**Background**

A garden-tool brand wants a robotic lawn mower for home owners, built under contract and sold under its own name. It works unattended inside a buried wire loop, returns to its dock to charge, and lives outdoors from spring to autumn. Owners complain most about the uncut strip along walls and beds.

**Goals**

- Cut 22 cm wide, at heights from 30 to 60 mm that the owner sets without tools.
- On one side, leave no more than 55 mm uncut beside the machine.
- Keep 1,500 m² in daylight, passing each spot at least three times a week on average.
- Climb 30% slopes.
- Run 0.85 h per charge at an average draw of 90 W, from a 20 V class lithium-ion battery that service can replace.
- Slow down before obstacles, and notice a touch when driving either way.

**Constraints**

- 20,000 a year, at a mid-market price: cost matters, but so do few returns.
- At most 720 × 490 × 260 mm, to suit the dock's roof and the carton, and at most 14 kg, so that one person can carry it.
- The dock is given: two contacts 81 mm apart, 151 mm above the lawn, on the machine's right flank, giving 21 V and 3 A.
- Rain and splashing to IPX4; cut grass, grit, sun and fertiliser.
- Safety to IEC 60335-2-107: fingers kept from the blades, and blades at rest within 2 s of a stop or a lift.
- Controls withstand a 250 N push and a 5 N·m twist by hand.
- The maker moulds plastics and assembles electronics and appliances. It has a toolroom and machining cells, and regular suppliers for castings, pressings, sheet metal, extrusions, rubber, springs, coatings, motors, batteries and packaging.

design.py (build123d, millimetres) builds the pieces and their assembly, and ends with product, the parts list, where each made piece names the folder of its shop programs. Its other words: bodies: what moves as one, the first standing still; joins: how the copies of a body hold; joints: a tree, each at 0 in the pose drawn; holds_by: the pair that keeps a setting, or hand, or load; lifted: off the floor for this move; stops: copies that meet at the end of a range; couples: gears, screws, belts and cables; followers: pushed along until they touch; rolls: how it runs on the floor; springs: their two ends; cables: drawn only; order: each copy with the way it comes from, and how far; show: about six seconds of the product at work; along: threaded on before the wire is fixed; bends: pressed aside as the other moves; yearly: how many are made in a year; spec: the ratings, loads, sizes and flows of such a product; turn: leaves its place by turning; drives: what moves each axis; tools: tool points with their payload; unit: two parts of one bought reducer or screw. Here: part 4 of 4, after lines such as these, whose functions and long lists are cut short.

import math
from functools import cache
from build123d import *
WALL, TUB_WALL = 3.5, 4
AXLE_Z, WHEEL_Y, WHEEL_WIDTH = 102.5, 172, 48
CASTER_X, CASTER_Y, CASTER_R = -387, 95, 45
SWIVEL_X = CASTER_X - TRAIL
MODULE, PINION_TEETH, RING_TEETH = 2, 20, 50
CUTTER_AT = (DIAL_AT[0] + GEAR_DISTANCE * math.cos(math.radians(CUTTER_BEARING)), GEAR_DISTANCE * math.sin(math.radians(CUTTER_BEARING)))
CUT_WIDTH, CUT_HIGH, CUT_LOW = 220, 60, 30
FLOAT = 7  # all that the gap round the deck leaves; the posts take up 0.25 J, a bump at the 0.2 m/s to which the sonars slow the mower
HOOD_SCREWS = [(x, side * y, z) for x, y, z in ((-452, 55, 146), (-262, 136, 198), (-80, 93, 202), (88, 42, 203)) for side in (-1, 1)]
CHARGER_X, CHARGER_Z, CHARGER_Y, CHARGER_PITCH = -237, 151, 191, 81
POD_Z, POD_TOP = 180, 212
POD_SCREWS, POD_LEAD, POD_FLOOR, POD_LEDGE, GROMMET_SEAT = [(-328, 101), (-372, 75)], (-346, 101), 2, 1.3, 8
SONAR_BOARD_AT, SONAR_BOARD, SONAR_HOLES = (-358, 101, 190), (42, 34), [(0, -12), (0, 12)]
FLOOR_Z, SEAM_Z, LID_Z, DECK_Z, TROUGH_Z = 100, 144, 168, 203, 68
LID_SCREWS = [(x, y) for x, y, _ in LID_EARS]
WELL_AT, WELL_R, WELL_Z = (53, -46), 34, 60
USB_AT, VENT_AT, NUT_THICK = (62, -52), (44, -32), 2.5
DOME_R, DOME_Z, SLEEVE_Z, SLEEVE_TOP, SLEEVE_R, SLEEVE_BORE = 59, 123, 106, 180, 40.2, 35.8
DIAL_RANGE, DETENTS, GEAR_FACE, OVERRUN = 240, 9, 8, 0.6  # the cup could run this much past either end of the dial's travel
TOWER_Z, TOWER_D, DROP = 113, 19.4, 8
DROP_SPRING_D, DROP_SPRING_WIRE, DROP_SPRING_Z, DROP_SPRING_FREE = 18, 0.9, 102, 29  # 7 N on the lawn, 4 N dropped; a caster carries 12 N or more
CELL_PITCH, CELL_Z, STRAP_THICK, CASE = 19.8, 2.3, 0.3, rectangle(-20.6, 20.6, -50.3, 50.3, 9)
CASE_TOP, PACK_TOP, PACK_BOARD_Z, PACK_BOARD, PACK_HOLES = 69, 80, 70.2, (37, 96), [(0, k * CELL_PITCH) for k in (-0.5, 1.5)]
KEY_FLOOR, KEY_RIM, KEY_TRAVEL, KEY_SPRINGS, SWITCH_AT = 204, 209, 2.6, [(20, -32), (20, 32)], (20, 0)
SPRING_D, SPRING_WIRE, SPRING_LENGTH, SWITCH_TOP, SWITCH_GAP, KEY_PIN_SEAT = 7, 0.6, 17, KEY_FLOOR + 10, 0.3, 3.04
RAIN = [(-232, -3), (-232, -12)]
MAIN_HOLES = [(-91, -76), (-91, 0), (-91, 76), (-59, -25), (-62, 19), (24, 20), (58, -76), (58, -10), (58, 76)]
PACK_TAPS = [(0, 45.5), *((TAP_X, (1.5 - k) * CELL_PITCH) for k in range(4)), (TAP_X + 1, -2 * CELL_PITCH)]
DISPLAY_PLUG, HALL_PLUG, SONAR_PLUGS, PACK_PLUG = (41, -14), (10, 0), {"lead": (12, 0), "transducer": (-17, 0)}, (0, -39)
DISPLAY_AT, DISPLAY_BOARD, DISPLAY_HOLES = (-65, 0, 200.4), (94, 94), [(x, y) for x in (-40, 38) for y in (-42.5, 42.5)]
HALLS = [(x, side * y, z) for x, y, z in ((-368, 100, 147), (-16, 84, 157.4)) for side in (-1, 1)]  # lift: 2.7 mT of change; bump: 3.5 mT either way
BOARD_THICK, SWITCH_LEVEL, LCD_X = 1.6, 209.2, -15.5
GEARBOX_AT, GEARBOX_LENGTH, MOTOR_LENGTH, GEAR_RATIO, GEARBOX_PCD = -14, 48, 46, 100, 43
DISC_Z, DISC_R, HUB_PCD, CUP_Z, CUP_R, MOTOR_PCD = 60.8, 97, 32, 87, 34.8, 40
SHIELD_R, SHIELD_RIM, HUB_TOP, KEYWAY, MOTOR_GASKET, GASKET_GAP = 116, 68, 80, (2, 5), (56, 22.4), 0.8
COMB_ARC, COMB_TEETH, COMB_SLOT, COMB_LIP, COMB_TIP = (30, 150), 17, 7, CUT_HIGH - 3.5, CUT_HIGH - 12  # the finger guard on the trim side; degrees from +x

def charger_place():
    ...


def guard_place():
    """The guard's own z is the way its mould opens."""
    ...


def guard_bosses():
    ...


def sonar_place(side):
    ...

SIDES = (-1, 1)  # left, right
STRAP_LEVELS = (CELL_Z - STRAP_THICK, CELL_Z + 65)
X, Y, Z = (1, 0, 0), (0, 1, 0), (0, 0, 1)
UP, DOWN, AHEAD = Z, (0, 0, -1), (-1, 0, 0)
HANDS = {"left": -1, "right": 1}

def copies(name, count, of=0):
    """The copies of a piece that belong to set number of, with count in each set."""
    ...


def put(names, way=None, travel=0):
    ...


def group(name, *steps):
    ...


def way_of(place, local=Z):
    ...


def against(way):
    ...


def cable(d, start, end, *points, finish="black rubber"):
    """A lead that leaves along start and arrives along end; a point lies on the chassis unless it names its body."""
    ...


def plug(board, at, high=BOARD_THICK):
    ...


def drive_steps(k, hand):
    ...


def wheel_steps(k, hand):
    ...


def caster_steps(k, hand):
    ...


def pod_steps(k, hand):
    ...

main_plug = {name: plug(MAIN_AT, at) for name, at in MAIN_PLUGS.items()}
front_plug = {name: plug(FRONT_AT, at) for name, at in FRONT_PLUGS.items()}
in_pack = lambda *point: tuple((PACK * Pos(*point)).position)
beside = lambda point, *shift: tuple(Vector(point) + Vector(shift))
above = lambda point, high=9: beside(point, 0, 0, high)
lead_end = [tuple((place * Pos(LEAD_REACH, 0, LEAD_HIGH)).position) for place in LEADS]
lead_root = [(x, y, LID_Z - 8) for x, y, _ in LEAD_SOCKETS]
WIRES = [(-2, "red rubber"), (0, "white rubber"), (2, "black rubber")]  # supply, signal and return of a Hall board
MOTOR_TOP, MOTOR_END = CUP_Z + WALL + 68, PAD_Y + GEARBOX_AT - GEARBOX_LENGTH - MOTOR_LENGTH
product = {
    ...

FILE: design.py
    "couples": [
        *({"follows": f"{hand} rotor", "drive": f"{hand} wheel", "ratio": GEAR_RATIO, "between": [f"Wheel rotor-{k + 1}", f"Gearbox carrier-{k + 1}"], "unit": True} for k, hand in enumerate(HANDS)),
        {"follows": "cam", "drive": "dial", "ratio": -PINION_TEETH / RING_TEETH, "between": ["Cam ring-1", "Pinion-1"]}],
    "followers": [{"joint": "cutting height", "between": ["Motor cup-1", "Cam ring-1"], "toward": -1}, {"joint": "stop switch", "between": ["Switch plunger-1", "Stop key-1"], "toward": 1}],
    "bends": [["Detent leaf-1", "Pinion-1"]],
    "springs": [*({"copy": f"Key spring-{k + 1}", "from": ["chassis", [*at, KEY_FLOOR]], "to": ["stop key", [*at, KEY_FLOOR + SPRING_LENGTH]]} for k, at in enumerate(KEY_SPRINGS)),
                *({"copy": f"Caster spring-{k + 1}", "from": [f"{hand} caster", [SWIVEL_X, side * CASTER_Y, DROP_SPRING_Z]], "to": ["chassis", [SWIVEL_X, side * CASTER_Y, TOWER_Z]]}
                  for k, (hand, side) in enumerate(HANDS.items())),
                {"copy": "Bellows-1", "from": ["chassis", [*CUTTER_AT, DOME_Z - TUB_WALL]], "to": ["cutter", [*CUTTER_AT, CUP_Z - 2]]}],  # a seal that stretches, not a spring
    "drives": [
        *({"joint": f"{hand} wheel", "by": [f"Wheel motor-{k + 1}", f"Wheel rotor-{k + 1}"], "rated": 4.5, "peak": 9, "speed": 200} for k, hand in enumerate(HANDS)),
        {"joint": "spindle", "by": ["Cutter motor-1", "Cutter rotor-1"], "rated": 0.27, "peak": 0.5, "speed": 2800 * 6}],
    "tools": [{"on": "Cutting disc-1", "at": [*CUTTER_AT, CUT_HIGH], "payload_kg": 0}],
    "rolls": {"along": list(AHEAD), "wheels": [wheel for k, hand in enumerate(HANDS) for wheel in ([f"{hand} wheel", f"Tread-{k + 1}"], [f"{hand} caster wheel", *copies("Caster half", 2, k)])]},
    # Supply rails
    #   Pack, 18 V (21 V full), 5 Ah, 5S2P, protected and balanced on the battery board, which has a lead to each strap. Plus and minus each have two 10 A contacts and two cores of 1 mm2;
    #     the fifth core is the thermistor. The main board has a 20 A fuse.
    #   Charge, 21 V 3 A from the dock: two charging blades, 2 x 0.5 mm2 soldered to their tabs; 5 A fuse, charge switch, shunt and blocking diode on the main board, so that the blades are dead off the dock.
    #     The controller ends the charge when the current has tapered, and holds it off while the pack is hot or cold.
    #   Motor rail, 18 V, 9 A with all motors at their rating, 16 A for a fraction of a second: through the main board's 16 A relay. Its coil and the precharge are fed through the stop switch;
    #     the controller closes it on a charged rail, and sees a welded contact by the rail's voltage. An overcurrent in any motor drops it in hardware.
    #     A diode in the precharge keeps the rail from feeding the coil; another, across the contacts, takes the motors' braking current to the pack while they are open.
    #   Logic supply, 18 V: through a power latch that the on/off key or the dock sets and the controller holds. Switched off, the mower draws only the pack protector's 10 uA.
    #   12 V for the gate drivers, from the logic supply, so that the motors are still braked after a stop.
    #   5 V 1 A from the main board's step-down converter: Hall sensors of the motors, coil amplifier, sounder, and through a 0.2 A resettable fuse the sonar boards.
    #   3.3 V 0.5 A from the main board's regulator: controller, radio with its printed antenna, tilt sensor, shunt amplifiers, display board, Hall boards.
    # Motors and sensors
    #   Wheel motors, 1.5 A, 3 A peak, with Hall sensors: one driver each, 8-core leads through the port in the main board.
    #   Cutter motor, 5.5 A, 10 A peak: its driver, a phase lead and a 6-core Hall and thermistor lead with a loop for the height travel; the driver brakes it.
    #     On a kept lawn it gives 35 W and loses 9, which warms it by 55 K in its cup; in long grass the controller slows the mower once the thermistor reads 90 C.
    #   Stop switch: 4-core lead; one contact drops the relay, the other goes to the controller.
    #   Bump Hall boards, display board, USB socket: one lead each to the main board.
    #   Lift Hall boards, sonar boards, rain electrodes (crimped on): one lead each to the coil board, whose 12-core lead goes to the main board.
    # The loops let the pack be drawn out, the lid be raised by 80 mm and the shell by 190, clear of the lid, before their plugs are undone. The crimp housings on the boards are left out
    "cables": [
        cable(4, UP, DOWN, in_pack(*PACK_PLUG, PACK_BOARD_Z + BOARD_THICK), in_pack(*PACK_PLUG, PACK_TOP + 9), (-158, -93, 157), (-136, -96, 154), (-118, -88, 141), (-112, -66, 135), (-126, -56, 144),
              (-128, -38, 156), (-110, -26, 164), (-88, -34, 166), above(main_plug["battery"], 22), main_plug["battery"], finish="red rubber"),
        *(cable(1.2 if 0 < k < 5 else 1.8, UP, UP, in_pack(*at, STRAP_LEVELS[k % 2] + STRAP_THICK), in_pack(*at, PACK_BOARD_Z), finish="red rubber" if k else "black rubber") for k, at in enumerate(PACK_TAPS)),
        *(cable(2, (0, -1, 0), AHEAD, ("shell", CHARGER_X + n * CHARGER_PITCH / 2, CHARGER_Y - 12, CHARGER_Z), ("shell", CHARGER_X + n * (CHARGER_PITCH / 2 - 4), 169, 155), ("shell", -206 + n * 22, 162, 163 - n),
                (-160, 156, 167 + n), (-148, 146, 173 + n), (-160, 137, 178 + n), (-200, 139, 180 + n), (-223, 127, 182 + n), beside(lead_end[2], 0, 0, n), finish=finish)
          for n, finish in zip(SIDES, ("black rubber", "red rubber"))),
        cable(4, DOWN, DOWN, lead_root[2], (-240, 126, 147), (-150, 126, 146), (-104, 90, 150), (-78, 76, 155), above(main_plug["charger"], 12), main_plug["charger"], finish="red rubber"),
        *(cable(d, UP, DOWN, main_plug[name], above(main_plug[name], 40), (-50, y, 192), (-112, y + 12 - y / 4, 191), (-148, 54 + y / 6, 191), (-185, 66 + y / 2, 196), (-215, 62 + y / 3, 194),
                ("cutter", -212, 50 + y / 3, MOTOR_TOP + 20), ("cutter", CUTTER_AT[0] - 6, CUTTER_AT[1] - 16 + y / 3, MOTOR_TOP)) for name, d, y in (("cutter", 4, 30), ("cutter hall", 3, 14))),
        *(cable(4, (0, -side, 0), DOWN, (side * 3, side * MOTOR_END, AXLE_Z + 8), (side * 3, 0, AXLE_Z + 24), (side * 3, side * 2, 146), (main_plug[f"{hand} motor"][0] / 2, side * 14.5, 158), above(main_plug[f"{hand} motor"], 12), main_plug[f"{hand} motor"])
          for hand, side in HANDS.items()),
        cable(3, UP, DOWN, (*USB_AT, WELL_Z + 22), (56, -42, 110), (24, -4, 114), (7, 0, 130), (7, 0, 146), (16, 0, 155), above(main_plug["usb"], 12), main_plug["usb"]),
        cable(3, DOWN, DOWN, (*SWITCH_AT, KEY_FLOOR - 14), (14, 6, 180), (28, 22, 176), (12, 38, 175), (-8, 22, 176), (-18, 0, 175), (-35, -8, 169), above(main_plug["stop"], 22), main_plug["stop"]),
        cable(4, DOWN, DOWN, plug(DISPLAY_AT, DISPLAY_PLUG, 0), (-19, -22, 183), (8, -38, 175), (32, -24, 171), (16, -9, 168), (-13, -8, 164), above(main_plug["display"], 12), main_plug["display"], finish="grey rubber"),
        *(cable(1.2, X, DOWN, (HALLS[3][0] + HALL_PLUG[0], side * (HALLS[3][1] + off), HALLS[3][2] - 2), (12, side * 76, 155 + off), (24, side * 54, 155 + off), (42, side * 44, 155 + off), (52, side * 58, 154 + off),
                *(beside(main_plug[f"bump {hand}"], off, 0, z) for z in (10, 0)), finish=finish) for hand, side in HANDS.items() for off, finish in WIRES),
        cable(4, UP, DOWN, front_plug["main"], above(front_plug["main"]), (-335, -8, 140), (-270, -48, 130), (-160, -52, 128), (-104, -52, 129), (-84, -66, 146), (-44, -66, 156), above(main_plug["front"]), main_plug["front"], finish="grey rubber"),
        *(cable(1.2, X, DOWN, (HALLS[1][0] + HALL_PLUG[0], side * (HALLS[1][1] + off), HALLS[1][2] - 2), (-334, side * 98, 144 + off), (-314, side * 84, 143 + off), (-322, side * 64, 141 + off), (-345, side * 56, 137 + off),
                *(beside(front_plug[f"lift {hand}"], 0, -side * off, z) for z in (9, 0)), finish=finish) for hand, side in HANDS.items() for off, finish in WIRES),
        *(lead for k, (hand, side) in enumerate(HANDS.items()) for lead in (
            cable(4, DOWN, (0, side, 0), *(("shell", POD_LEAD[0], side * POD_LEAD[1], z) for z in (SONAR_BOARD_AT[2], POD_Z, POD_Z - 2.5)),
                  *(("shell", x, side * y, 172.4) for x, y in ((-352, 110), (-345, 126), (-322, 128), (-309, 112), (-311, 88), (-324, 66))),
                  *((x, side * y, z) for x, y, z in ((-334, 50, 178), (-346, 34, 179), (-344, 16, 180), (-328, 8, 182), (-308, 10, 182))), lead_end[k]),
            cable(4, DOWN, DOWN, lead_root[k], (-290, side * 42, 144), (-278, side * 24, 134), (-296, side * 10, 127), (-326, side * 16, 128), (-347, side * 32, 134), above(front_plug[f"sonar {hand}"]), front_plug[f"sonar {hand}"]))),
        *(cable(1.2, against(way_of(sonar_place(side))), DOWN, ("shell", *(sonar_place(side) * Pos(0, 0, -12)).position), ("shell", -380, side * 99.5, 197.5),
                ("shell", *plug((SONAR_BOARD_AT[0], side * SONAR_BOARD_AT[1], SONAR_BOARD_AT[2]), SONAR_PLUGS["transducer"]))) for side in SIDES),
        *(cable(1.5, DOWN, DOWN, (*at, DECK_Z - 12), (at[0] - 4, at[1] - 6, 158), (-286, at[1] - 50, 143), (-318, at[1] - 88, 133), (-346, at[1] / 4 - 76, 133), above(front_plug["rain"]), front_plug["rain"]) for at in RAIN)],
    "order": [
        put("Tub-1"), put(["USB socket-1", "Vent-1", *copies("Hatch insert", 4), "Caster bush-1", "Caster bush-3"], DOWN, 30), put(["Caster bush-2", "Caster bush-4"], UP, 20),
        put(["Socket nut-1", "Vent nut-1"], UP, 130),
        *(step for k, hand in enumerate(HANDS) for step in drive_steps(k, hand) + caster_steps(k, hand)),
        put(["Coil board-1", "Main board-1"], UP, 60), put(copies("Coil board screw", 4) + copies("Main board screw", len(MAIN_HOLES)), UP, 60),
        put("Cam ring-1", UP, 70), put("Pinion-1", UP, 70), put("Detent leaf-1", UP, 100), put(copies("Leaf screw", 2), UP, 100),
        group("boot", put("Bellows-1"), put("Garter spring-1", UP, 15)), put("@boot", DOWN, 70),
        group("cutter", put("Motor cup-1"), put("Motor gasket-1", UP, 100), put(["Cutter motor-1", "Cutter rotor-1"], UP, 125)), put("@cutter", UP, 165),
        put("Clamp plate-1", DOWN, 50), put(copies("Motor screw", 3), DOWN, 50),
        group("display", put("Display board-1"), put("LCD-1", UP, 10)),
        group("lid", put("Lid-1"), put([*copies("Rain electrode", 2), *copies("Lead socket", 3), *copies("Float post", 4), "Keypad-1"], UP, 60), put(copies("Lead nut", 3), DOWN, 30),
              put(copies("Post cap", 4), UP, 60), put(["Display window-1", *copies("Post screw", 8)], UP, 60),
              put("@display", DOWN, 75), put(copies("Hall board", 4), DOWN, 30), put(copies("Display screw", 4) + copies("Hall screw", 8), DOWN, 70),
              put(["Stop switch-1", "Switch plunger-1"], UP, 30), put("Switch nut-1", DOWN, 70), put(copies("Key spring", 2), UP, 25), put("Stop key-1", UP, 25), put(["Key pin-1", "Front key pin-1"], Y, 115)),
        put("Lid gasket-1", UP, 90), put("@lid", UP, 90), put(copies("Lid screw", len(LID_SCREWS)), UP, 90),
        put("Dial O-ring-1", UP, 30), put("Dial-1", UP, 30), put("Dial screw-1", UP, 25), put("Dial scale-1", UP, 10), put("Dial cap-1", UP, 10),
        *(step for k, hand in enumerate(HANDS) for step in wheel_steps(k, hand) + pod_steps(k, hand)),
        group("charger", put("Charging block-1"), put(copies("Charging blade", 2), against(way_of(charger_place())), 25)),
        group("shell", put("Skirt-1"), put(copies("Bump magnet", 2), DOWN, 130), put("Side guard-1", way_of(guard_place()), 40),
              *(put(f"Guard screw-{k + 1}", against(way_of(place)), 20) for k, place in enumerate(guard_bosses())),
              put("@charger", way_of(charger_place()), 45), put(copies("Block washer", 2), against(way_of(charger_place())), 15), put(copies("Block screw", 2), against(way_of(charger_place())), 15),
              put("@left pod", UP, 50), put("@right pod", UP, 50), put(copies("Pod screw", 4), DOWN, 30), put("Hood-1", UP, 160), put(copies("Hood screw", len(HOOD_SCREWS)), DOWN, 30)),
        put(copies("Lead plug", 3), UP, 20), put("@shell", UP, 190),
        put("Shield-1", DOWN, 50), put(copies("Shield screw", 3), DOWN, 40),
        put("Disc hub-1", DOWN, 40), put("Hub washer-1", DOWN, 20), put("Hub screw-1", DOWN, 20),
        group("disc", put("Cutting disc-1"), put(copies("Blade insert", 3), DOWN, 10), put(copies("Blade", 3), DOWN, 10), put(copies("Blade screw", 3), DOWN, 15)), put("@disc", DOWN, 35), put(copies("Disc screw", 3), DOWN, 20),
        group("cells", put("Lower holder-1"), put(copies("Cell", 10), UP, 15), put("Upper holder-1", UP, 15), put(["Cell strap-1", "Cell strap-3", "End strap-1"], DOWN, 10),
              put(["Cell strap-2", "Cell strap-4", "End strap-2"], UP, 10), put("Pack insulator-1", UP, 10), put("Battery board-1", UP, 10), put(copies("Battery board screw", 2), UP, 15)),  # the taps are soldered from above
        group("pack", put("Battery case-1"), put("@cells", UP, 75), put("Battery cover-1", UP, 20), put("Pack pad-1", UP, 10)),
        put("@pack", DOWN, 140), put("Hatch gasket-1", DOWN, 60), put("Battery hatch-1", DOWN, 60), put(copies("Hatch screw", 4), DOWN, 60)],
    "show": [
        {"move": {"dial": DIAL_RANGE * 2 / 3}, "seconds": 1.2},
        {"move": {"roll": 450, "spindle": 1800}, "seconds": 2, "steady": True},
        {"move": {"float": FLOAT, "spindle": 2160}, "seconds": 0.4},
        {"move": {"float": 0, "roll": 250, "spindle": 3240, "left caster.turn": 180, "right caster.turn": 180}, "seconds": 1.4},
        {"move": {"stop key": -KEY_TRAVEL}, "seconds": 0.4},
        {"move": {"stop key": 0, "dial": 0}, "seconds": 1}],
    "spec": {"size": [643, 440, 230], "grams": 12100, "volts": 20, "watts": 90, "ip": 4, "run_hours": 0.85,
             "work": [{"drive": "dial", "by": "hand", "out": "cutting height", "travel": CUT_HIGH - CUT_LOW, "newtons": 12}],
             "loads": [{"joint": "left wheel", "newton_metres": 9}, {"joint": "dial", "newton_metres": 5}, {"joint": "stop key", "newtons": 250},
                       {"on": "Shield-1", "newtons": 20, "way": [0, -1, 0], "at": [CUTTER_AT[0], CUTTER_AT[1] + SHIELD_R, COMB_TIP + 4]}]}}
